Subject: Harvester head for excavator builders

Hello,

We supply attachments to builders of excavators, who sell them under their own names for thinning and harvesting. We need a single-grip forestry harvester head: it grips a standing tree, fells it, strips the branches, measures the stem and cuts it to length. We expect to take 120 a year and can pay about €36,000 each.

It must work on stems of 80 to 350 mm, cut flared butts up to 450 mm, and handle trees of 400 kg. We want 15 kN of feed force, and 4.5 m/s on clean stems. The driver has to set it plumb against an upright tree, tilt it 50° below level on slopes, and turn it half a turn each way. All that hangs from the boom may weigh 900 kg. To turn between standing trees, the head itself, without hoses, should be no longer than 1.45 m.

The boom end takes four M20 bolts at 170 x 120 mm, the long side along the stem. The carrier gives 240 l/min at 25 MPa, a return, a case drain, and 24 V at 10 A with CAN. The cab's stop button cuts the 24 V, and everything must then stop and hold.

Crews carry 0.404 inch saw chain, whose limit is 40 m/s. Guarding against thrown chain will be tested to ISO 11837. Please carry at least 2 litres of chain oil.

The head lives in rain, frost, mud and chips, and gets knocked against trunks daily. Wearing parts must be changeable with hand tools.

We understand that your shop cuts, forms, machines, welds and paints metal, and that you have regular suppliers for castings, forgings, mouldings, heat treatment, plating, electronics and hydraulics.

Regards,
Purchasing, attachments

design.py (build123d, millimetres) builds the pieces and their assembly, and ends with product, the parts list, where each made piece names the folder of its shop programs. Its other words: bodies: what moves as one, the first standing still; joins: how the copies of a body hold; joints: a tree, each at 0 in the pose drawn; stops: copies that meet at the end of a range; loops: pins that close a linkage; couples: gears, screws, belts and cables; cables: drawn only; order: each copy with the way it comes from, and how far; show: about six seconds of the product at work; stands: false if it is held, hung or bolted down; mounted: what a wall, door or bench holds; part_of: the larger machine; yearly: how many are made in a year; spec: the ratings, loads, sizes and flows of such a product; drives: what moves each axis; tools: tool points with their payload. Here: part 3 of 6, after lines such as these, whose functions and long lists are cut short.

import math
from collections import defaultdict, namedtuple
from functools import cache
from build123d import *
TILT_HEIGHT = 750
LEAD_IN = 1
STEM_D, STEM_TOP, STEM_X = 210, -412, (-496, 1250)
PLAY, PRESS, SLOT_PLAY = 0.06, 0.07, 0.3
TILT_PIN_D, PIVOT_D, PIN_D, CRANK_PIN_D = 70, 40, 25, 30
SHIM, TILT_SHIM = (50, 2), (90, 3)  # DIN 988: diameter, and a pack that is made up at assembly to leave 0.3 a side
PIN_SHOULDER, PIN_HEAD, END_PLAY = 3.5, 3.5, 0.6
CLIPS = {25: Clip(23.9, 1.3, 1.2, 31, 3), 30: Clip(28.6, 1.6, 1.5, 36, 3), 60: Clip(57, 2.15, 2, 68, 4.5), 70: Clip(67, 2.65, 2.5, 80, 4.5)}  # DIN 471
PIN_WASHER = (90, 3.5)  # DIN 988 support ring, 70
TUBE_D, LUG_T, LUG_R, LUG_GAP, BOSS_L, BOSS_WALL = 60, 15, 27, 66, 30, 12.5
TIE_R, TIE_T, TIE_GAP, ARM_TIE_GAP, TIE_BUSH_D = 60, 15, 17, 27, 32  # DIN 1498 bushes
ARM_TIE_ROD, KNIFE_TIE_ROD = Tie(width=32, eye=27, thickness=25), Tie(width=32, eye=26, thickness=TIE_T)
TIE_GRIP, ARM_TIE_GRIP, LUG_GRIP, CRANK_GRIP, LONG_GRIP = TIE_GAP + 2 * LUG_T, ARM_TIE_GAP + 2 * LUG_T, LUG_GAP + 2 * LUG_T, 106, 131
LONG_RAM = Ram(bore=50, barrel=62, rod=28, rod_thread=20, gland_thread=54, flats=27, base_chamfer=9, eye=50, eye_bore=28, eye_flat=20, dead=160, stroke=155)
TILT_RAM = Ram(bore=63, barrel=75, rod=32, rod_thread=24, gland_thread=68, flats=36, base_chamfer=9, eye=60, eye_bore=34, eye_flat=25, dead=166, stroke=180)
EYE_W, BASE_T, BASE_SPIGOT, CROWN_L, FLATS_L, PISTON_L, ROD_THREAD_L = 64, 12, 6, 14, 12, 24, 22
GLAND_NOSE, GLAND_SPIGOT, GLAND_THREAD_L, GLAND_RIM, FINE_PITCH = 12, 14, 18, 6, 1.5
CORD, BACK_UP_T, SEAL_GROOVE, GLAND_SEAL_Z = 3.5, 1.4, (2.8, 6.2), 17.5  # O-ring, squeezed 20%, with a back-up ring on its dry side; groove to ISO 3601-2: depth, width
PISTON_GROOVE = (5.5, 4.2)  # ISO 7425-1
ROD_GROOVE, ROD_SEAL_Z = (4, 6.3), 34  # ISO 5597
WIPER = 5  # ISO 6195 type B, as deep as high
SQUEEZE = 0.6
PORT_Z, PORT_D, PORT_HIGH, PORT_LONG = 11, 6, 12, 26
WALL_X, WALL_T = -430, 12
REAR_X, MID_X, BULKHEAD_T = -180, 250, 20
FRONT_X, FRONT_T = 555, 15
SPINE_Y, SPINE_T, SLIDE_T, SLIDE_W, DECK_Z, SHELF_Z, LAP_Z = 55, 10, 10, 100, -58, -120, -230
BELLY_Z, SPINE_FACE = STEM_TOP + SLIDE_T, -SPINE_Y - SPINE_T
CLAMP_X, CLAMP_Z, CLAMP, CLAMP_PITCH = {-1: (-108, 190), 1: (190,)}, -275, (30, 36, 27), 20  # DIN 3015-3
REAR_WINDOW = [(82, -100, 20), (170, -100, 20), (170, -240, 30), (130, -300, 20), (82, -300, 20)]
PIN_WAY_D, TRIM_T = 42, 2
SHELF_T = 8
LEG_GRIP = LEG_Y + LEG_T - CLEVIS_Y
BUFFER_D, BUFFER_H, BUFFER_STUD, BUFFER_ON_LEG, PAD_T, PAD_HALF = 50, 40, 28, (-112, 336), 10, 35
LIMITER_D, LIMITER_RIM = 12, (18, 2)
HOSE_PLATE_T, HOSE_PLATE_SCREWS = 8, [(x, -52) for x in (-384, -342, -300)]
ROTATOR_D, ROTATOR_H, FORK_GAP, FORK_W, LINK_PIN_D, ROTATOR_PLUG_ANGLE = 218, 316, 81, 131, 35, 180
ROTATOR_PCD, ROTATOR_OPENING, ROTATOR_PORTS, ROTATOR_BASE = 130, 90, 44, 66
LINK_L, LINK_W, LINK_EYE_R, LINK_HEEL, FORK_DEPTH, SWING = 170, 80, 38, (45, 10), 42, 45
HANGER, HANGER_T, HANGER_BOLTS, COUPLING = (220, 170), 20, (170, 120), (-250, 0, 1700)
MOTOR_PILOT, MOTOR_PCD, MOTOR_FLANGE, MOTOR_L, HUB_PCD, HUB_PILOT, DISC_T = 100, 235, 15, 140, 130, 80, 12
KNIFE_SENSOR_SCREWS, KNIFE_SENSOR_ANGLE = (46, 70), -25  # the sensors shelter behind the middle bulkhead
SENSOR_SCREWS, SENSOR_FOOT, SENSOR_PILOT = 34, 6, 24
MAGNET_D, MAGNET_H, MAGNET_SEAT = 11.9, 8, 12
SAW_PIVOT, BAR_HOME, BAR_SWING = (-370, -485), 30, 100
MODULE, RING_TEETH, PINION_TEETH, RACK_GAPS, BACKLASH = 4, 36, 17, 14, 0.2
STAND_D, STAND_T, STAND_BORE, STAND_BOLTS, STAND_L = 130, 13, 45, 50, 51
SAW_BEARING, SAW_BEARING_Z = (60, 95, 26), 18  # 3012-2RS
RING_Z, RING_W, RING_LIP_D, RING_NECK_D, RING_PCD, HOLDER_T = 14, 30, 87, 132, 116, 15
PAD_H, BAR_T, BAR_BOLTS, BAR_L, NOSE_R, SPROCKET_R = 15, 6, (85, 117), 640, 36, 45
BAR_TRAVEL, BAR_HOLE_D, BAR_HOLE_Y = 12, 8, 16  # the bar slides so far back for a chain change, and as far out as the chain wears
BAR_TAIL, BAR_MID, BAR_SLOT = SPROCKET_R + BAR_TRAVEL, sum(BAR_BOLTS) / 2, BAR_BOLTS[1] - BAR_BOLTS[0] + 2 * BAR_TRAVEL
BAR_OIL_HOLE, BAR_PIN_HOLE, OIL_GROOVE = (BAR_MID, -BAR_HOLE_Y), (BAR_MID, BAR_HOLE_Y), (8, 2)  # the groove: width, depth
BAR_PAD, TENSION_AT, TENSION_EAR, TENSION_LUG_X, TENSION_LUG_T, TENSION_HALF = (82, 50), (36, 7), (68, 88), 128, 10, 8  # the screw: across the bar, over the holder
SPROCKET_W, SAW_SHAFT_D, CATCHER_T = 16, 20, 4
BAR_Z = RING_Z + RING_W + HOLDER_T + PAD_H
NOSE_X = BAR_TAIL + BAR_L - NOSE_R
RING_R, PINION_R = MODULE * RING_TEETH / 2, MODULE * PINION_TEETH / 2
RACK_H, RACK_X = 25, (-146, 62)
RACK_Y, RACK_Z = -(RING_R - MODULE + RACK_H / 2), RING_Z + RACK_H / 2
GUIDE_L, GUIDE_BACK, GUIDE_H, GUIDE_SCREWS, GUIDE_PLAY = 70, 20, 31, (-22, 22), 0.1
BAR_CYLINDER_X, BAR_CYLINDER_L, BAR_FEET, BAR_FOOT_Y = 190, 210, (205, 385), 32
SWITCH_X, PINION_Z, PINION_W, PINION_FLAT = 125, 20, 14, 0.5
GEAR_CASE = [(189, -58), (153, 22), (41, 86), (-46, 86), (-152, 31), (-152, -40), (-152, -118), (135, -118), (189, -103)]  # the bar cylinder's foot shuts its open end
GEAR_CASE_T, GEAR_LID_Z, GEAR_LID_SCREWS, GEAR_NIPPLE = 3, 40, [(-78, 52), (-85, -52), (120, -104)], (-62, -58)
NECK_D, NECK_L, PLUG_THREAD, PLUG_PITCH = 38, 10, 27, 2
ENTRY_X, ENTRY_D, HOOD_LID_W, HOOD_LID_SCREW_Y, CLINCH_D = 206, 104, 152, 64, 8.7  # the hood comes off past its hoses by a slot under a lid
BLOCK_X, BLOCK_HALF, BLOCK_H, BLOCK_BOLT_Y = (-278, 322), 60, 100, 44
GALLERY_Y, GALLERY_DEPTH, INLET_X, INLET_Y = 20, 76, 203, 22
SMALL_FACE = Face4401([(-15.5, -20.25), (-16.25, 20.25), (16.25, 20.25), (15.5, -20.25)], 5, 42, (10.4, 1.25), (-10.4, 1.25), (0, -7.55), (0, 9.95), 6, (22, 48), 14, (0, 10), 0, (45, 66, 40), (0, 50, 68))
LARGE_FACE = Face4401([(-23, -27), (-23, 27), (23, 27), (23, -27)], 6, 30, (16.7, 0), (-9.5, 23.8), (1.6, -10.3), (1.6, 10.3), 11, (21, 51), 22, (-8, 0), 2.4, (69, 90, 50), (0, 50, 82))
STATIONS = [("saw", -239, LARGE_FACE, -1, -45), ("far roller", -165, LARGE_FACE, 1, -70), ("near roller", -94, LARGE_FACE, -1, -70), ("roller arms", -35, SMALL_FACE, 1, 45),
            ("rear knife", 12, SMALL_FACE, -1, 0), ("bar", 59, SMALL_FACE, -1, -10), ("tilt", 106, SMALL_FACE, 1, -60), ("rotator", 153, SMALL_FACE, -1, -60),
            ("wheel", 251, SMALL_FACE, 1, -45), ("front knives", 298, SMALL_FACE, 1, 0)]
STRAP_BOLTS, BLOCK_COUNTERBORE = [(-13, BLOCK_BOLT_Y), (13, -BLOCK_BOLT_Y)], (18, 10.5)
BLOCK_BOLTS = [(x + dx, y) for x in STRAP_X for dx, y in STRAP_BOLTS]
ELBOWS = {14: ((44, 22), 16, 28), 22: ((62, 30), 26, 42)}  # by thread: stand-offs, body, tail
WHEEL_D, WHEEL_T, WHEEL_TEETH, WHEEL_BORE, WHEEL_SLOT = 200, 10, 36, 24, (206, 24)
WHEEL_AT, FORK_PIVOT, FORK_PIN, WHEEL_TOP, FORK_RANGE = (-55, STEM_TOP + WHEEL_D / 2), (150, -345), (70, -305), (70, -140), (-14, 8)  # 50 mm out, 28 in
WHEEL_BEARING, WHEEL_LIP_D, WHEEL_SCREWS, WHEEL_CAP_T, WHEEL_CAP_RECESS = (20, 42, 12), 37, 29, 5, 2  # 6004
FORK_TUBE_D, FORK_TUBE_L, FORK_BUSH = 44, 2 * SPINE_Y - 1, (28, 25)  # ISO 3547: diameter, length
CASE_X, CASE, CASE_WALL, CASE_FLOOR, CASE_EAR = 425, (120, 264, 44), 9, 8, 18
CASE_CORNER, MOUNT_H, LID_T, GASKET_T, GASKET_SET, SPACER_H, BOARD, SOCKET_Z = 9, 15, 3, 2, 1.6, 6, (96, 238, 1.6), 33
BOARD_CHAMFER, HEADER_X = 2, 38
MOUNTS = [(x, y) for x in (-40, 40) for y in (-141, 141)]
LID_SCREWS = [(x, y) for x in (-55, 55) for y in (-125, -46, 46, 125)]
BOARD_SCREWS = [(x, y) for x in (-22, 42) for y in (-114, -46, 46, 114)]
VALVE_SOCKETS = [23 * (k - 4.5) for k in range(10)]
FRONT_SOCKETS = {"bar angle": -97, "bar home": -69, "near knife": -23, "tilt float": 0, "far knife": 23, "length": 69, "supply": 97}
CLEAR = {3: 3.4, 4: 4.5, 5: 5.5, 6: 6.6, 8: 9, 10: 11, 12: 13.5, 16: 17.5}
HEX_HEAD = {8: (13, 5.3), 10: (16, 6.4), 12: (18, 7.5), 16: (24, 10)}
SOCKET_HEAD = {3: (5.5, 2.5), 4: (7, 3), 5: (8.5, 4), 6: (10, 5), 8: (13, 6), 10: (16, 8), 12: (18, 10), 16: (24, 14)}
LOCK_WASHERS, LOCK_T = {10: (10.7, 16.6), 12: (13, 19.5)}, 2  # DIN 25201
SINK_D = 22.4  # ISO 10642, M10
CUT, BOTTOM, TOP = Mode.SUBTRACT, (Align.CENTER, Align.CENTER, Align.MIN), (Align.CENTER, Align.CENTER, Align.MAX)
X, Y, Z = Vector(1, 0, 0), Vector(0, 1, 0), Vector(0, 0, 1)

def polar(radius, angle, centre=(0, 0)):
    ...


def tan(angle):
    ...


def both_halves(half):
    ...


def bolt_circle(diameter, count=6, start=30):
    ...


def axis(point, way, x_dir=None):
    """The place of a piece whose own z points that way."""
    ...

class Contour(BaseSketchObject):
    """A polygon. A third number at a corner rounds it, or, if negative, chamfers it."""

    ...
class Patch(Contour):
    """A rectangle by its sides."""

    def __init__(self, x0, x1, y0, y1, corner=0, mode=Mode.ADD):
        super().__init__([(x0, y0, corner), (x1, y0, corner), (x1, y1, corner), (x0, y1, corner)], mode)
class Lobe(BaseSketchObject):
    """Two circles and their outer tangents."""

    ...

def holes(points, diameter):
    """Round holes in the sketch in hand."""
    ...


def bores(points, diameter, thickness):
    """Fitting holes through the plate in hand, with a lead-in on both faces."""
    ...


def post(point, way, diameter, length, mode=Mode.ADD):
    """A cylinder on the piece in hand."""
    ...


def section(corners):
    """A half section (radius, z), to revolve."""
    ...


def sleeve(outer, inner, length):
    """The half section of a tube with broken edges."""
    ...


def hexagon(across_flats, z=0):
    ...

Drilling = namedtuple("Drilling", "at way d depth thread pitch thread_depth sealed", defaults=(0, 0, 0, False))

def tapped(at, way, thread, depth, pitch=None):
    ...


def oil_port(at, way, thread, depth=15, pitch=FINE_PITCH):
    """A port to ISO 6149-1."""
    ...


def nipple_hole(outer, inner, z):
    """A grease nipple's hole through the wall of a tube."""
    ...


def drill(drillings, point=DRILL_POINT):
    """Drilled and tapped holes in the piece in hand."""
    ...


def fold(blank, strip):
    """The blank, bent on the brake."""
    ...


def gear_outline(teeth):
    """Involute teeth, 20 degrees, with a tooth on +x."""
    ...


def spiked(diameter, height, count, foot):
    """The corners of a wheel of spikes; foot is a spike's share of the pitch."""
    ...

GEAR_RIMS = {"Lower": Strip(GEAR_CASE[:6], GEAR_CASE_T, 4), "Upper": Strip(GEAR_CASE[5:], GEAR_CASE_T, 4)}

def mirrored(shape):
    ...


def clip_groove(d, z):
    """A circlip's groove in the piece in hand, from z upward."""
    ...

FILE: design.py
# ---------------------------------------------------------------- saw unit
STAND_HOLES = [tapped((x, y, STAND_T), -Z, 12, STAND_T + 4) for x, y in bolt_circle(2 * STAND_BOLTS, 4, 0)]


def make_saw_stand():
    r, groove = SAW_BEARING[0] / 2, SAW_BEARING_Z + SAW_BEARING[2]
    with BuildPart() as piece:
        revolve(section([(STAND_BORE / 2, -10, -LEAD_IN), (r - PLAY / 2, -10, -LEAD_IN), (r - PLAY / 2, 0), (STAND_D / 2, 0), (STAND_D / 2, STAND_T), (r + 4, STAND_T), (r + 4, SAW_BEARING_Z),
                         (r + 0.01, SAW_BEARING_Z), (r + 0.01, STAND_L, -LEAD_IN), (STAND_BORE / 2, STAND_L, -LEAD_IN)]), Axis.Z)
        clip_groove(SAW_BEARING[0], groove)
        drill(STAND_HOLES)
    return piece.part


RING_HOLES = [tapped((x, y, RING_W), -Z, 8, 16) for x, y in bolt_circle(RING_PCD)]


def gear_ring_section(diameter):
    lip = RING_W - SAW_BEARING[2]
    return section([(RING_LIP_D / 2, 0), (diameter / 2, 0), (diameter / 2, RACK_H), (RING_NECK_D / 2, RACK_H), (RING_NECK_D / 2, RING_W), (SAW_BEARING[1] / 2, RING_W, -LEAD_IN), (SAW_BEARING[1] / 2, lip), (RING_LIP_D / 2, lip)])


def make_gear_ring():
    with BuildPart() as piece:
        revolve(gear_ring_section(3 * RING_R), Axis.Z)
        extrude(gear_outline(RING_TEETH), RING_W, Z, mode=Mode.INTERSECT)
        drill(RING_HOLES)
    return piece.part


PINION_HUB, PINION_BORE = (26, 12), 10
PINION_HOLES = [tapped((PINION_HUB[0] / 2, 0, -PINION_HUB[1] / 2), -X, 5, 10)]


def sensor_gear_section(diameter):
    return section([(PINION_BORE / 2, -PINION_HUB[1]), (PINION_HUB[0] / 2, -PINION_HUB[1], -0.5), (PINION_HUB[0] / 2, 0), (diameter / 2, 0), (diameter / 2, PINION_W), (PINION_BORE / 2, PINION_W)])


def make_sensor_gear():
    with BuildPart() as piece:
        revolve(sensor_gear_section(3 * PINION_R), Axis.Z)
        with Locations((0, 0, -PINION_HUB[1])):
            add(Solid.extrude(gear_outline(PINION_TEETH), Z * (PINION_W + PINION_HUB[1])), mode=Mode.INTERSECT)
        drill(PINION_HOLES)
    return piece.part


RACK_HOLES = [tapped((RACK_X[1], 0, 0), -X, 12, 20)]
RACK_GAP_X = [(2 - k) * math.pi * MODULE for k in range(RACK_GAPS)]


def make_rack():
    line, half = RACK_H / 2 - MODULE, math.pi * MODULE / 4 + BACKLASH / 2
    with BuildPart() as piece:
        with BuildSketch():
            Patch(*RACK_X, -RACK_H / 2, RACK_H / 2)
            with Locations(*[(x, line) for x in RACK_GAP_X]):
                Contour(both_halves([(half + up * tan(20), up) for up in (2 * MODULE, -1.25 * MODULE)]), mode=CUT)
        extrude(amount=RACK_H / 2, both=True)
        drill(RACK_HOLES)
    return piece.part


GUIDE_LEDGE = (14, RACK_Z - RACK_H / 2 - GUIDE_PLAY)
GUIDE_HOLES = [Drilling((x, -GUIDE_BACK / 2, GUIDE_H), -Z, CLEAR[8], GUIDE_H + 1) for x in GUIDE_SCREWS]


def make_rack_guide():
    with BuildPart() as piece:
        with BuildSketch(Plane.YZ):
            Contour([(-GUIDE_BACK, 0), (GUIDE_LEDGE[0], 0), GUIDE_LEDGE, (-GUIDE_PLAY, GUIDE_LEDGE[1]), (-GUIDE_PLAY, GUIDE_H), (-GUIDE_BACK, GUIDE_H)])
        extrude(amount=GUIDE_L / 2, both=True)
        drill(GUIDE_HOLES)
    return piece.part


def make_bar_holder():
    with BuildPart() as piece:
        with BuildSketch():
            Lobe((0, 0), RING_R, (BAR_BOLTS[1], 0), 28)
            Patch(0, TENSION_LUG_X, 0, TENSION_AT[0] + TENSION_HALF)
            holes([(0, 0)], RING_LIP_D)
            holes(bolt_circle(RING_PCD), CLEAR[8])
            holes([(x, 0) for x in BAR_BOLTS], 12)
        extrude(amount=HOLDER_T)
    return piece.part


def make_tension_lug():
    with BuildPart() as piece:
        with BuildSketch():
            Patch(-TENSION_HALF, TENSION_HALF, -HOLDER_T - TENSION_AT[1], PAD_H - 1 - TENSION_AT[1], 3)
            holes([(0, 0)], CLEAR[6])
        extrude(amount=TENSION_LUG_T)
    return piece.part


SLIDE_HOLES = [tapped((TENSION_EAR[1], *TENSION_AT), -X, 6, TENSION_EAR[1] - TENSION_EAR[0] + 2.5)]


def make_bar_slide(drilled=True):
    """The bar lies on it. The tension screw draws its ear outward, and its pin takes the bar along."""
    with BuildPart() as piece:
        with BuildSketch():
            Patch(*TENSION_EAR, 0, TENSION_AT[0] + TENSION_HALF - 1, 2)
            with Locations((BAR_MID, 0)):
                RectangleRounded(*BAR_PAD, 12)
                SlotCenterToCenter(BAR_SLOT, 12 + SLOT_PLAY, mode=CUT)
        extrude(amount=PAD_H)
        bores([BAR_PIN_HOLE], BAR_HOLE_D, PAD_H)
        if drilled:
            drill(SLIDE_HOLES)
    return piece.part


def make_bar_clamp():
    """Its groove feeds the bar's oil hole wherever the bar stands."""
    with BuildPart() as piece:
        with BuildSketch():
            with Locations((BAR_MID, 0)):
                RectangleRounded(*BAR_PAD, 12)
            holes([(x, 0) for x in BAR_BOLTS], CLEAR[12])
            holes([BAR_OIL_HOLE], 6)
        extrude(amount=PAD_H)
        with BuildSketch(), Locations(BAR_OIL_HOLE):
            SlotOverall(2 * BAR_TRAVEL, OIL_GROOVE[0])
        extrude(amount=OIL_GROOVE[1], mode=CUT)
    return piece.part


def gear_rim_blank(strip):
    with BuildSketch() as blank:
        Patch(0, strip.length, -GEAR_LID_Z, 0)
    return blank.sketch


def gear_rim(strip):
    with BuildPart() as piece:
        add(fold(gear_rim_blank(strip), strip))
    return piece.part


def make_lower_gear_rim():
    return gear_rim(GEAR_RIMS["Lower"])


def make_upper_gear_rim():
    return gear_rim(GEAR_RIMS["Upper"])


def make_gear_lid():
    """With its rims it shuts ring, rack and sensor gear off from the chips."""
    with BuildPart() as piece:
        with BuildSketch():
            Contour([GEAR_CASE[0], *[(*corner, rim.radius + GEAR_CASE_T) for rim in GEAR_RIMS.values() for corner in rim.path[1:-1]], GEAR_CASE[-1]])
            holes([(0, 0)], RING_NECK_D + 1)
            holes([(SWITCH_X, 0)], 20)
            holes(GEAR_LID_SCREWS, CLEAR[6])
            holes([GEAR_NIPPLE], 6)
        extrude(amount=GEAR_CASE_T)
    return piece.part


def make_chain_catcher():
    with BuildPart() as piece:
        Cylinder(SPROCKET_R + 14, CATCHER_T, align=BOTTOM)
        Hole(CLEAR[8] / 2)
    return piece.part


# ---------------------------------------------------------------- measuring wheel
def make_measuring_wheel():
    with BuildPart() as piece:
        with BuildSketch():
            Contour(spiked(WHEEL_D, 9, WHEEL_TEETH, 0.8))
        extrude(amount=WHEEL_T)
        bores([(0, 0)], WHEEL_BORE, WHEEL_T)
    return piece.part


def make_wheel_shaft():
    end, journal, seat = TIE_GRIP / 2, WHEEL_BEARING[0] / 2 + 0.005, (WHEEL_BORE + PRESS) / 2
    shoulder = end - WHEEL_BEARING[2]
    with BuildPart() as piece:
        revolve(section([(0, -end), (journal, -end, -LEAD_IN), (journal, -shoulder), (seat, -shoulder, -0.5), (seat, WHEEL_T / 2), (14, WHEEL_T / 2), (14, shoulder - 3), (12.5, shoulder - 3), (12.5, shoulder), (journal, shoulder), (journal, end, -LEAD_IN), (0, end)]), Axis.Z)
        drill([Drilling((0, 0, end), -Z, MAGNET_SEAT, MAGNET_H)])
    return piece.part


def make_near_fork_plate():
    with BuildPart() as piece:
        with BuildSketch():
            Lobe(WHEEL_AT, 38, FORK_PIVOT, 35)
            Lobe(FORK_PIN, 24, (FORK_PIN[0], FORK_PIVOT[1] + 5), 30)
            holes([FORK_PIVOT], FORK_TUBE_D + SLOT_PLAY)
            holes([WHEEL_AT], WHEEL_LIP_D)
            holes([polar(WHEEL_SCREWS, angle, WHEEL_AT) for angle in (0, 180)], 5)
        extrude(amount=LUG_T)
        bores([FORK_PIN], PIN_D, LUG_T)
        with Locations((*WHEEL_AT, LUG_T)):
            Cylinder(WHEEL_BEARING[1] / 2, WHEEL_BEARING[2], align=TOP, mode=CUT)
            Cone(WHEEL_BEARING[1] / 2, WHEEL_BEARING[1] / 2 + LEAD_IN, LEAD_IN, align=TOP, mode=CUT)
    return piece.part


def make_far_fork_plate():
    return mirrored(make_near_fork_plate())


FORK_TUBE_HOLES = [nipple_hole(FORK_TUBE_D, FORK_BUSH[0], FORK_TUBE_L / 2)]


def make_fork_tube():
    with BuildPart() as piece:
        revolve(sleeve(FORK_TUBE_D, FORK_BUSH[0], FORK_TUBE_L), Axis.Z)
        drill(FORK_TUBE_HOLES)
    return piece.part


CAP_HOLES = [Drilling((side * WHEEL_SCREWS, 0, WHEEL_CAP_T), -Z, CLEAR[5], WHEEL_CAP_T + 1) for side in (-1, 1)]


def make_bearing_cap():
    with BuildPart() as piece:
        revolve(section([(0, WHEEL_CAP_RECESS), (WHEEL_LIP_D / 2, WHEEL_CAP_RECESS), (WHEEL_LIP_D / 2, 0), (36, 0), (36, WHEEL_CAP_T), (0, WHEEL_CAP_T)]), Axis.Z)
        drill(CAP_HOLES)
    return piece.part


# ---------------------------------------------------------------- manifold and head computer
def manifold_holes():
    """z = 0 is the valve face. The near gallery is pressure, the far one tank."""
    half, slant, out = (BLOCK_X[1] - BLOCK_X[0]) / 2, 10, []
    for side in (-1, 1):
        for x, way in zip(BLOCK_X, (X, -X)):
            out.append(oil_port((x, side * GALLERY_Y, -GALLERY_DEPTH), way, PLUG_THREAD, 19, PLUG_PITCH)._replace(depth=half + 1))
        out.append(oil_port((INLET_X, side * INLET_Y, 0), -Z, PLUG_THREAD, 19, PLUG_PITCH)._replace(depth=GALLERY_DEPTH - 4))
    for _, x, face, side, _ in STATIONS:
        out += [tapped((x + dx, y, 0), -Z, face.screw, 2 * face.screw) for dx, y in face.screws]
        for (dx, y), lean in ((face.p, (0, -slant)), (face.t, face.t_lean)):
            out.append(Drilling((x + dx, y, 0), Vector(*map(tan, lean), -1).normalized(), face.hole, GALLERY_DEPTH))
        for (dx, y), depth, shift in zip((face.a, face.b)[::-side], face.depths, (face.shift, 0)):
            mouth = (x + dx + shift, side * BLOCK_HALF, -depth)
            out += [Drilling((x + dx, y, 0), -Z, face.hole, depth + 2), oil_port(mouth, -side * Y, face.port), Drilling(mouth, -side * Y, face.hole + 1, BLOCK_HALF - side * y)]
    return out + [Drilling((x, y, 0), -Z, CLEAR[10], BLOCK_H + 1) for x, y in BLOCK_BOLTS]


def make_manifold():
    with BuildPart() as piece:
        with BuildSketch():
            Patch(*BLOCK_X, -BLOCK_HALF, BLOCK_HALF)
        extrude(amount=-BLOCK_H)
        drill(manifold_holes())
        for x, y in BLOCK_BOLTS:
            post((x, y, 0), -Z, *BLOCK_COUNTERBORE, CUT)
    return piece.part


CASE_TOP_HOLES = [tapped((x, y, CASE[2]), -Z, 4, 9) for x, y in LID_SCREWS]
CASE_FLOOR_HOLES = [*[tapped((x, y, CASE_FLOOR), -Z, 3, 4.5) for x, y in BOARD_SCREWS], *[Drilling((x, y, CASE_FLOOR), -Z, CLEAR[6], CASE_FLOOR + 1) for x, y in MOUNTS]]
CASE_SIDE_HOLES = [Drilling((side * CASE[0] / 2, y, SOCKET_Z), -side * X, 14.5, CASE_WALL + 5, 16, FINE_PITCH, CASE_WALL + 3) for side, row in ((-1, VALVE_SOCKETS), (1, FRONT_SOCKETS.values())) for y in row]


def make_computer_case():
    with BuildPart() as piece:
        Box(CASE[0], CASE[1] + 2 * CASE_EAR, CASE_FLOOR, align=BOTTOM)
        Box(*CASE, align=BOTTOM)
        with BuildSketch(Plane.XY.offset(CASE_FLOOR)):
            RectangleRounded(CASE[0] - 2 * CASE_WALL, CASE[1] - 2 * CASE_WALL, CASE_CORNER)
        extrude(amount=CASE[2], mode=CUT)
        drill(CASE_TOP_HOLES + CASE_FLOOR_HOLES + CASE_SIDE_HOLES)
    return piece.part


def make_computer_lid():
    with BuildPart() as piece:
        with BuildSketch():
            RectangleRounded(CASE[0] + 2, CASE[1] + 2, 3)
            holes(LID_SCREWS, CLEAR[4])
        extrude(amount=LID_T)
    return piece.part


def make_lid_gasket():
    with BuildPart() as piece:
        with BuildSketch():
            RectangleRounded(CASE[0] + 2, CASE[1] + 2, 3)
            RectangleRounded(CASE[0] - 2 * CASE_WALL - 2, CASE[1] - 2 * CASE_WALL - 2, CASE_CORNER, mode=CUT)
            holes(LID_SCREWS, CLEAR[4])
        extrude(amount=GASKET_T)
    return piece.part


def make_control_board():
    with BuildPart() as piece:
        with BuildSketch():
            Patch(-BOARD[0] / 2, BOARD[0] / 2, -BOARD[1] / 2, BOARD[1] / 2, -BOARD_CHAMFER)
            holes(BOARD_SCREWS, 3.2)
        extrude(amount=BOARD[2])
    return piece.part


# ---------------------------------------------------------------- bought units
def make_rotator_stator():
    with BuildPart() as piece:
        foot = ROTATOR_BASE + 2
        revolve(section([(55.05, foot), (ROTATOR_D / 2, foot, -4), (ROTATOR_D / 2, 128, -4), (84, 128), (84, 186), (106, 186), (106, 232, -12), (0, 232), (0, 171), (55.05, 171), (55.05, 120.1), (76, 120.1), (76, 90), (55.05, 90)]), Axis.Z)
        for x, y in bolt_circle(188, 10, 0):
            post((x, y, 128), Z, 16, 58)
        with BuildSketch(Plane.YZ):
            Lobe((0, 225), 70, (0, ROTATOR_H), 45)
            Patch(-80, 80, 100, 225, mode=CUT)
            holes([(0, ROTATOR_H)], LINK_PIN_D)
        extrude(amount=FORK_W / 2, both=True)
        with Locations((0, 0, ROTATOR_H - FORK_DEPTH)):
            Box(FORK_GAP, 200, 100, align=BOTTOM, mode=CUT)
    return piece.part


def make_rotator_rotor():
    with BuildPart() as piece:
        revolve(section([(0, 0), (103, 0), (103, 30, -4), (96, 30), (96, ROTATOR_BASE), (55, ROTATOR_BASE), (55, 90), (75, 90), (75, 120), (55, 120), (55, 170), (0, 170)]), Axis.Z)
        for x, y in bolt_circle(ROTATOR_PCD):
            post((x, y, 0), Z, 16, 28, CUT)
        for side in (-1, 1):
            post((side * ROTATOR_PORTS / 2, 0, 0), -Z, 20, 32)
        with BuildSketch(Plane(origin=(0, 0, 16), z_dir=Vector(polar(1, ROTATOR_PLUG_ANGLE)))):
            RegularPolygon(11, 6, major_radius=False)
        extrude(amount=ROTATOR_D / 2 + 10)
    return piece.part


def make_swing_link():
    with BuildPart() as piece:
        with Locations((0, 0, LINK_L / 2)):
            Box(56, 56, LINK_L)
        fillet(piece.edges().filter_by(Axis.Z), 14)
        for z, way in ((0, X), (LINK_L, Y)):
            with BuildSketch(Plane(Z * z, Z.cross(way), way)):
                for side in (-1, 1):
                    Lobe((0, 0), LINK_EYE_R, (side * LINK_HEEL[0], 0), LINK_HEEL[1])
            extrude(amount=LINK_W / 2, both=True)
            post(Z * z - way * LINK_W / 2, way, LINK_PIN_D, LINK_W, CUT)
    return piece.part


def make_link_pin():
    r = (LINK_PIN_D - PLAY) / 2
    with BuildPart() as piece:
        revolve(section([(6, -FORK_W), (r, -FORK_W, -LEAD_IN), (r, 0), (25, 0), (25, 10, -2), (0, 10), (0, 24 - FORK_W), (6, 24 - FORK_W)]), Axis.Z)
    return piece.part


NIPPLE_L = 40
SUPPLY_LINES = {"pressure": (0, -INLET_Y, 38), "return": (0, INLET_Y, 38), "drain": (30, -10, 15), "supply": (30, 12, 9)}  # place in the bundle, diameter


def make_boom_coupling():
    with BuildPart() as piece:
        with BuildSketch():
            RectangleRounded(130, 130, 15)
            holes(bolt_circle(140, 4, 45), CLEAR[10])
        extrude(amount=-HANGER_T)
        for x, y, diameter in SUPPLY_LINES.values():
            post((x, y, 0), Z, diameter + 4, NIPPLE_L)
    return piece.part


MOTOR_CAP = 24
MOTOR_PORTS = {name: oil_port((x, y, MOTOR_CAP), -Z, thread) for name, x, y, thread in (("drain", 0, -36, 14), ("A", 30, 0, 22), ("B", -30, 0, 22))}  # far enough apart to turn the elbows in


def make_feed_motor_case():
    with BuildPart() as piece:
        pilot = (MOTOR_PILOT - PLAY) / 2
        revolve(section([(45.05, -112), (100, -112, -15), (100, -MOTOR_FLANGE), (135, -MOTOR_FLANGE), (135, 0), (pilot, 0), (pilot, MOTOR_CAP, -2), (0, MOTOR_CAP),
                         (0, -19), (45.05, -19), (45.05, -39.9), (76, -39.9), (76, -80), (45.05, -80)]), Axis.Z)
        with Locations(*bolt_circle(MOTOR_PCD)):
            Hole(CLEAR[16] / 2)
        drill(MOTOR_PORTS.values())
    return piece.part


def make_feed_motor_hub():
    with BuildPart() as piece:
        pilot = (HUB_PILOT - PLAY) / 2
        revolve(section([(0, -MOTOR_L - 10), (pilot, -MOTOR_L - 10, -LEAD_IN), (pilot, -MOTOR_L), (85, -MOTOR_L), (85, -114), (45, -114), (45, -80), (75, -80), (75, -40), (45, -40), (45, -20), (0, -20)]), Axis.Z)
        for x, y in bolt_circle(HUB_PCD):
            post((x, y, -MOTOR_L), Z, 16, 26, CUT)
    return piece.part


SAW_FLANGE, SAW_PORTS, SAW_DRAIN = 12, [(105, y, -92) for y in (-17, 17)], (60, 0, -45)
SPROCKET_Z = BAR_Z + (BAR_T - SPROCKET_W) / 2

def make_saw_motor_case():
    with BuildPart() as piece:
        with BuildSketch(Plane.XY.offset(-WALL_T)):
            for side in (-1, 1):
                Lobe((0, 0), 39, (0, side * STAND_BOLTS), 16)
        extrude(amount=-SAW_FLANGE)
        post((0, 0, -WALL_T), Z, STAND_BORE - PLAY, 70)
        post((0, 0, -WALL_T), -Z, 76, 70)
        post((0, 0, -58), Vector(0.64, 0, -0.77), 72, 55)
        with Locations((55, 0, SAW_PORTS[0][2])):
            Box(46, 78, 40)
        for port in SAW_PORTS:
            post(port, -X, 26, 30)
        post(SAW_DRAIN, -X, 18, 28)
        post((0, 0, -40), Z, 30.05, 100, CUT)
        post((0, 0, -50.1), Z, 50, 20.1, CUT)
        with Locations((0, -STAND_BOLTS), (0, STAND_BOLTS)):
            Hole(CLEAR[12] / 2)
    return piece.part


def make_saw_motor_shaft():
    with BuildPart() as piece:
        end, r = SPROCKET_Z + SPROCKET_W - 0.5, SAW_SHAFT_D / 2
        revolve(section([(0, -50), (24, -50), (24, -30.05), (15, -30.05), (15, SPROCKET_Z), (r, SPROCKET_Z), (r, end, -0.5), (4, end), (4, end - 20), (0, end - 20)]), Axis.Z)
        with Locations((r, 0, SPROCKET_Z)):
            Box(5, 6, SPROCKET_W - 2, align=BOTTOM)  # DIN 6885 key
    return piece.part


def make_drive_sprocket():
    with BuildPart() as piece:
        with BuildSketch():
            Circle(SPROCKET_R)
            holes([(0, 0)], SAW_SHAFT_D + 0.02)
            Patch(0, SAW_SHAFT_D / 2 + 2.8, -3.01, 3.01, mode=CUT)
            holes(bolt_circle(2 * SPROCKET_R - 18, 14, 0), 9)
        extrude(amount=SPROCKET_W)
    return piece.part


def make_saw_bar():
    with BuildPart() as piece:
        with BuildSketch():
            Lobe((0, 0), SPROCKET_R - 0.1, (NOSE_X, 0), NOSE_R - 0.5)
            Patch(-50, BAR_TAIL, -50, 50, mode=CUT)
            with Locations((BAR_MID, 0)):
                SlotCenterToCenter(BAR_SLOT, 12.2, mode=CUT)
            holes([BAR_OIL_HOLE, BAR_PIN_HOLE], BAR_HOLE_D + 0.1)
        extrude(amount=BAR_T)
        post((NOSE_X, 0, 1.9), Z, 2 * NOSE_R + 4, 2.2, CUT)
        post((NOSE_X, 0, 0), Z, 36, BAR_T)
        post((*BAR_OIL_HOLE, BAR_T / 2), -Y, 2, SPROCKET_R, CUT)
    return piece.part


def make_nose_sprocket():
    with BuildPart() as piece:
        Cylinder(NOSE_R, 2)
        Hole(18.03)
    return piece.part


def make_saw_chain():
    with BuildPart() as piece:
        with BuildSketch():
            Lobe((0, 0), SPROCKET_R + 7, (NOSE_X, 0), NOSE_R + 7)
            Lobe((0, 0), SPROCKET_R, (NOSE_X, 0), NOSE_R, mode=CUT)
        extrude(amount=BAR_T / 2, both=True)
        for hand in (0, 1):
            with BuildSketch():
                for side in (-1, 1):
                    for x in range(30 + 41 * hand, NOSE_X - 20, 82):
                        rail = SPROCKET_R + (NOSE_R - SPROCKET_R) * x / NOSE_X
                        Contour([(x + side * dx, side * (rail + up)) for dx, up in ((-5, 4), (-9, 13), (8, 11), (10, 4))])
            extrude(amount=4.5 * (1 - 2 * hand))
    return piece.part


PUMP_OUTLET, BANJO_TAIL = (BAR_FEET[0], 0, RACK_Z + 34), (-20, 0, 7)
RACK_TRAVEL = math.radians(BAR_SWING) * RING_R


def make_bar_cylinder_barrel():
    with BuildPart() as piece:
        post((BAR_CYLINDER_X, 0, RACK_Z), X, 40, BAR_CYLINDER_L)
        for x in BAR_FEET:
            with Locations((x, 0, 0)):
                Box(30, 44, RACK_Z + 22, align=BOTTOM)
                Box(30, 2 * BAR_FOOT_Y + 20, 10, align=BOTTOM)
            post((x, 0, 0), -Z, 16, 34)
            for side in (-1, 1):
                post((x, side * BAR_FOOT_Y, 0), Z, CLEAR[8], 10, CUT)
        post((BAR_CYLINDER_X + BAR_CYLINDER_L, 0, RACK_Z), X, 10, 16)  # chain oil inlet
        post(PUMP_OUTLET, -Z, 8, 14)
        post((BAR_CYLINDER_X, 0, RACK_Z), X, 16.05, 40, CUT)
        post((BAR_CYLINDER_X + 30, 0, RACK_Z), X, 32, 25 + RACK_TRAVEL, CUT)
    return piece.part


def make_bar_cylinder_rod():
    with BuildPart() as piece:
        post((RACK_X[1], 0, RACK_Z), -X, 12, 16)
        post((RACK_X[1], 0, RACK_Z), X, 16, BAR_CYLINDER_X + 30 - RACK_X[1])
        post((BAR_CYLINDER_X + 30, 0, RACK_Z), X, 31.95, 25)
    return piece.part


WHEEL_RAM, WHEEL_PISTON, WHEEL_STROKE = math.dist(WHEEL_TOP, FORK_PIN), 66, (-11, 21)
WHEEL_PORTS = [(0, -40, z) for z in (58, 100)]


def make_wheel_cylinder_barrel():
    with BuildPart() as piece:
        post((0, 1 - SPINE_Y, 0), Y, 40, 2 * SPINE_Y - 2)
        post((0, 0, 0), Z, 34, 124)
        for port in WHEEL_PORTS:
            post(port, Y, 14, 26)
        post((0, -SPINE_Y, 0), Y, PIN_D, 2 * SPINE_Y, CUT)
        post((0, 0, WHEEL_PISTON + WHEEL_STROKE[0]), Z, 25, 16 + WHEEL_STROKE[1] - WHEEL_STROKE[0], CUT)
        post((0, 0, 90), Z, 14.05, 40, CUT)
    return piece.part


def make_wheel_cylinder_rod():
    with BuildPart() as piece:
        post((0, 0, WHEEL_PISTON), Z, 24.95, 16)
        post((0, 0, WHEEL_PISTON), Z, 14, WHEEL_RAM - WHEEL_PISTON)
        post((0, -TIE_T / 2, WHEEL_RAM), Y, 40, TIE_T)
        post((0, -TIE_T / 2, WHEEL_RAM), Y, PIN_D, TIE_T, CUT)
    return piece.part


def oil_ways(face, depth):
    for x, y in (face.p, face.t, face.a, face.b):
        post((x, y, 0), Z, face.hole, depth, CUT)


def valve(face, length, centre, coil, span):
    """A directional valve with two solenoids and one plug."""
    with BuildPart() as piece:
        Box(face.plate[0], length, centre + coil / 2 + 1, align=BOTTOM)
        post((0, -span / 2, centre), Y, coil, span)
        post((0, -span / 2 - 10, centre), Y, 26, span + 20)
        Box(32, 28, face.plug[2] + 8, align=BOTTOM)
        post(face.plug, -Y, 14, face.plug[1])
        for x, y in face.screws:
            post((x, y, 0), Z, CLEAR[face.screw], face.grip, CUT)
            post((x, y, face.grip), Z, SOCKET_HEAD[face.screw][0] + 1, 60, CUT)
        oil_ways(face, 12)
    return piece.part


def make_small_valve():
    return valve(SMALL_FACE, 66, 33, 42, 190)


def make_large_valve():
    return valve(LARGE_FACE, 70, 43, 60, 250)


def sandwich(face, reaches):
    """A valve plate; its cartridges reach so far to the near and the far side."""
    with BuildPart() as piece:
        Box(*face.plate, align=BOTTOM)
        for side, reach in zip((-1, 1), reaches):
            seat = (0, side * face.plate[1] / 2, face.plate[2] / 2)
            extrude(axis(seat, Y * side) * hexagon(24), 10)
            post(seat, Y * side, 18, reach)
        for x, y in face.screws:
            post((x, y, 0), Z, CLEAR[face.screw], face.plate[2], CUT)
        oil_ways(face, face.plate[2])
    return piece.part


def make_reducing_plate():
    return sandwich(SMALL_FACE, (70, 10))


def make_check_plate():
    return sandwich(SMALL_FACE, (10, 10))


def make_relief_plate():
    return sandwich(SMALL_FACE, (60, 60))


def make_flow_plate():
    return sandwich(SMALL_FACE, (50, 50))


FLOAT_COIL, FLOAT_PLUG = (36, 50), (0, 115, 20)


def make_float_plate():
    with BuildPart() as piece:
        add(sandwich(SMALL_FACE, (10, 20)))
        post(FLOAT_PLUG, -Y, 14, 20)
        post(Vector(FLOAT_PLUG) - Y * 18, -Y, *FLOAT_COIL)
    return piece.part


def make_large_relief_plate():
    return sandwich(LARGE_FACE, (60, 60))


def elbow(thread, which):
    stand_offs, body, tail = ELBOWS[thread]
    with BuildPart() as piece:
        post((0, 0, 0), -Z, thread, 11)
        extrude(hexagon(thread + 3), 8)
        post((0, 0, 0), Z, body - 2, stand_offs[which])
        with Locations((0, 0, stand_offs[which])):
            Cylinder(body / 2 + 1, body + 2)
        post((0, 0, stand_offs[which]), X, body, tail)
        post((0, 0, -11), Z, thread / 2, stand_offs[which] + 13, CUT)
        post((0, 0, stand_offs[which]), X, thread / 2 + 1, tail, CUT)
    return piece.part


def make_small_long_elbow():
    return elbow(14, 0)


def make_small_elbow():
    return elbow(14, 1)


def make_large_long_elbow():
    return elbow(22, 0)


def make_large_elbow():
    return elbow(22, 1)


INLET_H, TEE_H, TEE_HALF, OUTLET_H = 70, 28, 28, 16


def make_inlet_adaptor():
    with BuildPart() as piece:
        post((0, 0, 0), -Z, PLUG_THREAD, 15)
        extrude(hexagon(36), 14)
        post((0, 0, 0), Z, 30, INLET_H)
        extrude(hexagon(36, 22), 18)
        Hole(10)
    return piece.part


def make_screw_plug():
    with BuildPart() as piece:
        post((0, 0, 0), -Z, PLUG_THREAD, 12)
        post((0, 0, 0), Z, 32, 5)
        extrude(hexagon(12, 5), -9, mode=CUT)
    return piece.part


def make_filler_plug():
    with BuildPart() as piece:
        post((0, 0, 0), -Z, PLUG_THREAD, 11)
        extrude(hexagon(32), 6)
        post((0, 0, 4), Z, 20, 2, CUT)
    return piece.part


def make_tank_breather():
    with BuildPart() as piece:
        post((0, 0, 0), -Z, 10, 7)
        extrude(hexagon(14), 6)
        post((0, 0, 0), Z, 13, 15)
        post((0, 0, -7), Z, 4, 19, CUT)
        post((-7, 0, 10), X, 2, 14, CUT)
    return piece.part


def make_hose_tee():
    with BuildPart() as piece:
        post((0, 0, 0), -Z, 10, 10)
        Box(19, 19, TEE_H + 10, align=BOTTOM)
        post((-TEE_HALF, 0, TEE_H), X, 16, 2 * TEE_HALF)
        post((0, 0, TEE_H), Z, 15, TEE_HALF)
        post((-TEE_HALF, 0, TEE_H), X, 8, 2 * TEE_HALF, CUT)
        post((0, 0, TEE_H), Z, 7, TEE_HALF, CUT)
    return piece.part


def make_drain_cross():
    with BuildPart() as piece:
        add(make_hose_tee())
        post((0, 4, TEE_H), Y, 16, TEE_HALF - 4)
        post((0, 0, TEE_H), Y, 7, TEE_HALF, CUT)
    return piece.part


def make_port_elbow(ram=LONG_RAM):
    with BuildPart() as piece:
        post((0, 0, -2), Z, 17, PORT_HIGH + 10)
        post((0, 0, PORT_HIGH), X, 15, PORT_LONG)
        post((-20, 0, -ram.barrel / 2), X, ram.barrel, 40, CUT)
        post((0, 0, -2), Z, PORT_D, PORT_HIGH + 3, CUT)
        post((0, 0, PORT_HIGH), X, PORT_D + 1, PORT_LONG, CUT)
    return piece.part


def make_tilt_port_elbow():
    return make_port_elbow(TILT_RAM)


def make_tank_outlet():
    with BuildPart() as piece:
        post((0, 0, 0), Z, 16, 6)
        post((0, 0, 0), Z, 11, OUTLET_H)
        Hole(PORT_D / 2)
    return piece.part


def make_oil_banjo():
    with BuildPart() as piece:
        post((0, 0, 0), -Z, 6, 8)
        post((0, 0, 0), Z, 11, 12)
        extrude(hexagon(10, 12), 4)
        post(BANJO_TAIL, X, 8, -BANJO_TAIL[0])
        post(BANJO_TAIL, X, 3.5, -BANJO_TAIL[0], CUT)
        post((0, 0, -8), Z, 3, 18, CUT)
    return piece.part


def make_grease_nipple():
    with BuildPart() as piece:
        revolve(section([(0, -5), (3, -5), (3, 3), (2, 3), (2, 6), (3.2, 7), (3.2, 10, -1.5), (0, 10)]), Axis.Z)
        extrude(hexagon(9), 3)
    return piece.part


def make_tilt_buffer():
    with BuildPart() as piece:
        revolve(section([(0, -BUFFER_STUD), (5, -BUFFER_STUD), (5, 0), (BUFFER_D / 2, 0), (BUFFER_D / 2, BUFFER_H, 3), (0, BUFFER_H)]), Axis.Z)
    return piece.part


def make_rubber_mount():
    with BuildPart() as piece:
        revolve(section([(0, -SHELF_T), (3, -SHELF_T), (3, 0), (10, 0), (10, MOUNT_H), (3, MOUNT_H), (3, 5), (0, 5)]), Axis.Z)
    return piece.part


KNIFE_SENSOR_PLUG, ENCODER_PLUG, BAR_SENSOR_PLUG, SWITCH_Z, SOCKET_PLUG = (34, 0, 22), (0, 36, 9), (0, 0, -66), (-34, 41), (24, 0, 26)


def make_knife_sensor():
    with BuildPart() as piece:
        with BuildSketch():
            Lobe((0, 0), 34, (KNIFE_SENSOR_SCREWS[1], 0), 12)
            holes([(x, 0) for x in KNIFE_SENSOR_SCREWS], CLEAR[6])
        extrude(amount=SENSOR_FOOT)
        Cone(28, 22, 28, align=BOTTOM)
        post(KNIFE_SENSOR_PLUG, -X, 10, 20)
    return piece.part


def make_length_encoder():
    with BuildPart() as piece:
        revolve(section([(0, 1), (WHEEL_LIP_D / 2, 1), (WHEEL_LIP_D / 2, 0), (36, 0), (36, WHEEL_CAP_T), (23, WHEEL_CAP_T), (23, 17, -2), (0, 17)]), Axis.Z)
        post(ENCODER_PLUG, -Y, 11, 20)
        drill(CAP_HOLES)
    return piece.part


def make_bar_sensor_case():
    with BuildPart() as piece:
        with BuildSketch(Plane.XY.offset(-WALL_T)):
            for side in (-1, 1):
                Lobe((0, 0), 25, (0, side * SENSOR_SCREWS), 9)
            holes([(0, -SENSOR_SCREWS), (0, SENSOR_SCREWS)], CLEAR[6])
        extrude(amount=-SENSOR_FOOT)
        post((0, 0, -WALL_T), Z, 23.9, WALL_T + 4)
        post((0, 0, -WALL_T), -Z, 46, 34)
        post(BAR_SENSOR_PLUG, Z, 14, 22)
        post((0, 0, -30), Z, PINION_BORE + 0.03, 40, CUT)
        post((0, 0, -30.05), Z, 20, 6.1, CUT)
    return piece.part


def make_bar_sensor_shaft():
    with BuildPart() as piece:
        post((0, 0, -30), Z, PINION_BORE - 0.02, 30 + PINION_Z + PINION_W)
        post((0, 0, -30), Z, 18, 6)
        with Locations((PINION_FLAT - PINION_BORE, 0, PINION_Z - PINION_HUB[1])):
            Box(PINION_BORE, PINION_BORE, PINION_HUB[1] + PINION_W, align=BOTTOM, mode=CUT)  # flat for the set screw
    return piece.part


def make_home_switch():
    with BuildPart() as piece:
        post((0, 0, SWITCH_Z[0]), Z, 18, SWITCH_Z[1] - SWITCH_Z[0])
        extrude(hexagon(24, -WALL_T), -4)
    return piece.part


def make_panel_socket():  # with its keyed angle plug
    with BuildPart() as piece:
        post((0, 0, 0), -Z, 16, CASE_WALL)
        extrude(hexagon(19), 4)
        post((0, 0, 0), Z, 13, SOCKET_PLUG[2] + 7)
        post((0, 0, 8), Z, 15, 10)
        post(SOCKET_PLUG, -X, 11, SOCKET_PLUG[0])
    return piece.part


def make_board_spacer():
    with BuildPart() as piece:
        extrude(hexagon(5.5), SPACER_H)
        post((0, 0, 0), -Z, 3, 4)
        post((0, 0, SPACER_H), -Z, 3, 5.2, CUT)
    return piece.part


def make_lid_spacer():
    with BuildPart() as piece:
        extrude(hexagon(10), GEAR_LID_Z)
        post((0, 0, 0), -Z, 6, 10)
        post((0, 0, GEAR_LID_Z), -Z, 6, 12, CUT)
    return piece.part


def make_tension_pin():
    with BuildPart() as piece:
        revolve(section([(0, 0), (BAR_HOLE_D / 2, 0, -0.8), (BAR_HOLE_D / 2, 20, -0.8), (0, 20)]), Axis.Z)
    return piece.part


def ring(inner, outer, width):
    with BuildPart() as piece:
        Cylinder(outer / 2, width, align=BOTTOM)
        Hole(inner / 2)
    return piece.part


def make_saw_bearing_inner():
    return ring(SAW_BEARING[0], 72, SAW_BEARING[2])


def make_saw_bearing_outer():
    return ring(72.05, *SAW_BEARING[1:])


def make_wheel_bearing_inner():
    return ring(WHEEL_BEARING[0], 27, WHEEL_BEARING[2])


def make_wheel_bearing_outer():
    return ring(27.1, *WHEEL_BEARING[1:])


def greased_bush(bore, seat, length):
    with BuildPart() as piece:
        add(ring(bore, seat + PRESS, length))
        post((0, 0, length / 2), X, 4, seat, CUT)
    return piece.part


def make_eye_bush():
    return greased_bush(PIN_D, LONG_RAM.eye_bore, EYE_W - 4)


def make_tilt_eye_bush():
    return greased_bush(CRANK_PIN_D, TILT_RAM.eye_bore, EYE_W - 4)


def make_arm_tie_bush():
    return greased_bush(PIN_D, TIE_BUSH_D, ARM_TIE_ROD.thickness)


def make_knife_tie_bush():
    return greased_bush(PIN_D, TIE_BUSH_D, KNIFE_TIE_ROD.thickness)


def make_fork_bush():
    return ring(PIN_D, FORK_BUSH[0] + PRESS, FORK_BUSH[1])


def make_pin_washer():
    return ring(TILT_PIN_D + 0.1, *PIN_WASHER)


def make_shim_pack():
    return ring(PIVOT_D + 0.1, *SHIM)


def make_tilt_shim_pack():
    return ring(TILT_PIN_D + 0.1, *TILT_SHIM)


def make_small_lock_washer():
    return ring(*LOCK_WASHERS[10], LOCK_T)


def make_large_lock_washer():
    return ring(*LOCK_WASHERS[12], LOCK_T)


def circlip(d):
    with BuildPart() as piece:
        with BuildSketch():
            Circle(CLIPS[d].outer / 2)
            Circle(CLIPS[d].groove_d / 2, mode=CUT)
            Patch(0, d, -1.5, 1.5, mode=CUT)
        extrude(amount=CLIPS[d].thickness)
    return piece.part


def make_pin_circlip():
    return circlip(PIN_D)


def make_crank_circlip():
    return circlip(CRANK_PIN_D)


def make_tilt_circlip():
    return circlip(TILT_PIN_D)


def make_stand_circlip():
    return circlip(SAW_BEARING[0])


def make_bore_seal(ram=LONG_RAM):
    with BuildPart() as piece:
        Torus((ram.bore - 6 + CORD) / 2, CORD / 2)
    return piece.part


def make_backup_ring(ram=LONG_RAM):
    with BuildPart() as piece:
        add(ring(ram.bore - 2 * SEAL_GROOVE[0], ram.bore, BACK_UP_T))
        with Locations((ram.bore / 2, 0, BACK_UP_T / 2)):
            Box(10, 0.1, 10, rotation=(60, 0, 0), mode=CUT)  # the scarf cut, by which it opens to go on
    return piece.part


def make_piston_seal(ram=LONG_RAM):
    inner, outer, half = ram.bore / 2 - PISTON_GROOVE[0] - SQUEEZE, ram.bore / 2 + SQUEEZE, PISTON_GROOVE[1] / 2 - 0.2
    with BuildPart() as piece:
        revolve(section([(r, z, 0.15 - half) for r, z in ((inner, -half), (outer, -half), (outer, half), (inner, half))]), Axis.Z)
    return piece.part


def make_rod_seal(ram=LONG_RAM):
    r, outer, half = ram.rod / 2, ram.rod / 2 + ROD_GROOVE[0], ROD_GROOVE[1] / 2
    with BuildPart() as piece:
        revolve(section([(r, half), (r - SQUEEZE, 0.5 - half), (r + 1, 0.5 - half), (r + 2, 0), (outer - 1, 0.5 - half), (outer, 0.5 - half), (outer, half)]), Axis.Z)
    return piece.part


def make_rod_wiper(ram=LONG_RAM):
    r, outer = (ram.rod - PLAY) / 2, ram.rod / 2 + WIPER
    with BuildPart() as piece:
        revolve(section([(r + 2, 0), (outer, 0), (outer, WIPER), (r + 3, WIPER), (r - SQUEEZE, WIPER + 2), (r + 2, 2)]), Axis.Z)
    return piece.part


def make_tilt_bore_seal():
    return make_bore_seal(TILT_RAM)


def make_tilt_backup_ring():
    return make_backup_ring(TILT_RAM)


def make_tilt_piston_seal():
    return make_piston_seal(TILT_RAM)


def make_tilt_rod_seal():
    return make_rod_seal(TILT_RAM)


def make_tilt_rod_wiper():
    return make_rod_wiper(TILT_RAM)


def make_lead_clamp():
    with BuildPart() as piece:
        Box(*CLAMP, align=BOTTOM)
        Hole(CLEAR[6] / 2)
        for side in (-1, 1):
            post((-CLAMP[0] / 2, side * CLAMP_PITCH / 2, CLAMP[2] / 2), X, 6, CLAMP[0], CUT)
    return piece.part


def make_blanking_plug():
    r = PIN_WAY_D / 2
    with BuildPart() as piece:
        revolve(section([(r - 3, -TRIM_T), (r, -TRIM_T), (r + 1, 0), (r, 0), (r, FRONT_T), (r + 3, FRONT_T), (r + 3, FRONT_T + TRIM_T, 1), (0, FRONT_T + TRIM_T), (0, FRONT_T), (r - 3, FRONT_T)]), Axis.Z)
    return piece.part


def make_edge_grommet():
    with BuildPart() as piece:
        for z, height, lip in ((-TRIM_T, TRIM_T, TRIM_T), (0, BULKHEAD_T, 0), (BULKHEAD_T, TRIM_T, TRIM_T)):
            with BuildSketch(Plane.XY.offset(z)):
                Contour(REAR_WINDOW)
                if lip:
                    offset(amount=lip)
            extrude(amount=height)
        with BuildSketch(Plane.XY.offset(-TRIM_T)):
            Contour(REAR_WINDOW)
            offset(amount=-TRIM_T)
        extrude(amount=BULKHEAD_T + 2 * TRIM_T, mode=CUT)
    return piece.part


def make_bolt_sleeve():  # takes the bolt's load off the plastic
    r, rim = LIMITER_D / 2, LIMITER_RIM[0] / 2
    with BuildPart() as piece:
        revolve(section([(4.2, -HOSE_PLATE_T), (r, -HOSE_PLATE_T), (r, 0), (rim, 0), (rim, LIMITER_RIM[1]), (4.2, LIMITER_RIM[1])]), Axis.Z)
    return piece.part


def make_lock_nut():
    with BuildPart() as piece:
        extrude(hexagon(HEX_HEAD[10][0]), 8.4)
        revolve(section([(0, 0), (7.5, 0), (7.5, 11.4, 1), (0, 11.4)]), Axis.Z)
        Hole(5)
    return piece.part


def make_clinch_nut():
    with BuildPart() as piece:
        revolve(section([(3, -0.9), (CLINCH_D / 2, -0.9), (CLINCH_D / 2, 0), (5.5, 0), (5.5, 4), (3, 4)]), Axis.Z)
    return piece.part


def make_sensor_magnet():
    with BuildPart() as piece:
        Cylinder(MAGNET_D / 2, MAGNET_H, align=BOTTOM)
    return piece.part


def shank(d, length):
    return section([(0, -length), (d / 2, -length, -min(0.6, d / 8)), (d / 2, 0), (0, 0)])


def make_hex_bolt(d, length):
    flats, high = HEX_HEAD[d]
    with BuildPart() as piece:
        extrude(hexagon(flats), high)
        revolve(section([(0, 0), (flats * 0.6, 0, -flats / 10), (flats * 0.6, high, -flats / 10), (0, high)]), Axis.Z, mode=Mode.INTERSECT)
        revolve(shank(d, length), Axis.Z)
    return piece.part


def make_cap_screw(d, length):
    head, key = SOCKET_HEAD[d]
    with BuildPart() as piece:
        revolve(section([(0, 0), (head / 2, 0), (head / 2, d, -d / 10), (0, d)]), Axis.Z)
        extrude(hexagon(key, d), -0.55 * d, mode=CUT)
        revolve(shank(d, length), Axis.Z)
    return piece.part


def make_button_screw(d, length):
    head, high = 1.75 * d, 0.55 * d
    with BuildPart() as piece:
        revolve(section([(0, 0), (head / 2, 0), (head / 2, 0.5), (0.8 * head / 2, 0.75 * high, 5), (0.35 * d, high), (0, high)]), Axis.Z)
        extrude(hexagon(4, high), -2, mode=CUT)
        revolve(shank(d, length), Axis.Z)
    return piece.part


def make_sunk_screw(d, length):
    with BuildPart() as piece:
        revolve(section([(0, -length), (d / 2, -length, -1), (d / 2, (d - SINK_D) / 2), (SINK_D / 2, 0), (0, 0)]), Axis.Z)
        extrude(hexagon(6), -4.4, mode=CUT)
    return piece.part


def make_set_screw(d, length):
    with BuildPart() as piece:
        revolve(shank(d, length), Axis.Z)
        extrude(hexagon(d / 2), -d / 2, mode=CUT)
    return piece.part


def make_stem():
    with BuildPart() as piece:
        Cylinder(STEM_D / 2, STEM_X[1] - STEM_X[0], align=BOTTOM)
    return piece.part


# ---------------------------------------------------------------- how it goes together
HEAD = Pos(0, 0, TILT_HEIGHT)
FLIP = Rot(180, 0, 0)
PLACES, PLACE_OF, BODIES = defaultdict(list), {}, defaultdict(list, boom=[])
JOINS, JOINTS, LOOPS, ORDER = [], [], [], []


def fit(piece, body, place, *held_by, how="weld"):
    """Enters one copy on a body, joins it to other copies, and gives its name."""
    PLACES[piece].append(HEAD * place)
    name = f"{piece}-{len(PLACES[piece])}"
    PLACE_OF[name] = place
    BODIES[body].append(name)
    JOINS.extend([name, other, how] for other in held_by)
    return name


def put(names, way=None, travel=60, beyond=()):
    """A step of the assembly; a copy comes along its own z unless a way is given. beyond: further moves outward."""
    names = [names] if isinstance(names, str) else names
    way = way or up(PLACE_OF[names[0]])
    if beyond:
        return {"put": names, "path": [list(move) for move in (way.normalized() * travel, *beyond)]}
    return {"put": names, "from": list(way), "travel": travel}


def aside(name, steps, way, travel, beyond=()):
    """A group that is built aside and then put in."""
    return [{"group": name, "steps": steps}, put("@" + name, way, travel, beyond)]


def up(place):
    return place.z_axis.direction


def spot(place, *point):
    return (place * Pos(*point)).position


def world(point):
    return list(Vector(point) + HEAD.position)


def sided(side, vector):
    """A point or direction of the near side, on the side asked for."""
    x, y, z = vector
    return Vector(x, -side * y, z)


def twin(side, place, thickness=0):
    """A place of the near side, on the side asked for. A plate, given by its thickness, is turned over."""
    if side < 0:
        return place
    return axis(sided(1, spot(place, 0, 0, thickness)), sided(1, -up(place) if thickness else up(place)), sided(1, place.x_axis.direction))


def hinge(name, on, moves, at, way, **more):
    JOINTS.append({"name": name, "type": "hinge", "on": on, "moves": moves, "at": world(at), "axis": list(way), **more})


def slide(name, on, moves, at, way, travel, **more):
    JOINTS.append({"name": name, "type": "slide", "on": on, "moves": moves, "at": world(at), "axis": list(way), "range": list(travel), **more})


GRIPS = {"Tie pin": TIE_GRIP, "Arm tie pin": ARM_TIE_GRIP, "Lever pin": LUG_GRIP, "Anchor pin": LONG_GRIP, "Spine pin": -2 * SPINE_FACE, "Crank pin": CRANK_GRIP, "Leg pin": LEG_GRIP}


def pinned(piece, body, head, way, beyond=(), clip="Pin circlip"):
    """A headed pin and its circlip."""
    place = axis(head, way)
    pin = fit(piece, body, place)
    return [put(pin, travel=GRIPS[piece] + 5.5, beyond=beyond), put(fit(clip, body, place * Pos(0, 0, -GRIPS[piece] - END_PLAY) * FLIP, pin, how="snap"), travel=5)]


def greased(body, place, drillings, beyond=()):
    """A grease nipple in each of a piece's holes."""
    return [put(fit("Grease nipple", body, place * axis(hole.at, -hole.way)), travel=7, beyond=beyond) for hole in drillings]


def shimmed(piece, body, place, way):
    """The shims that take up what a weldment is off, slid in before the pin."""
    return put(fit(piece, body, place), way, 100)
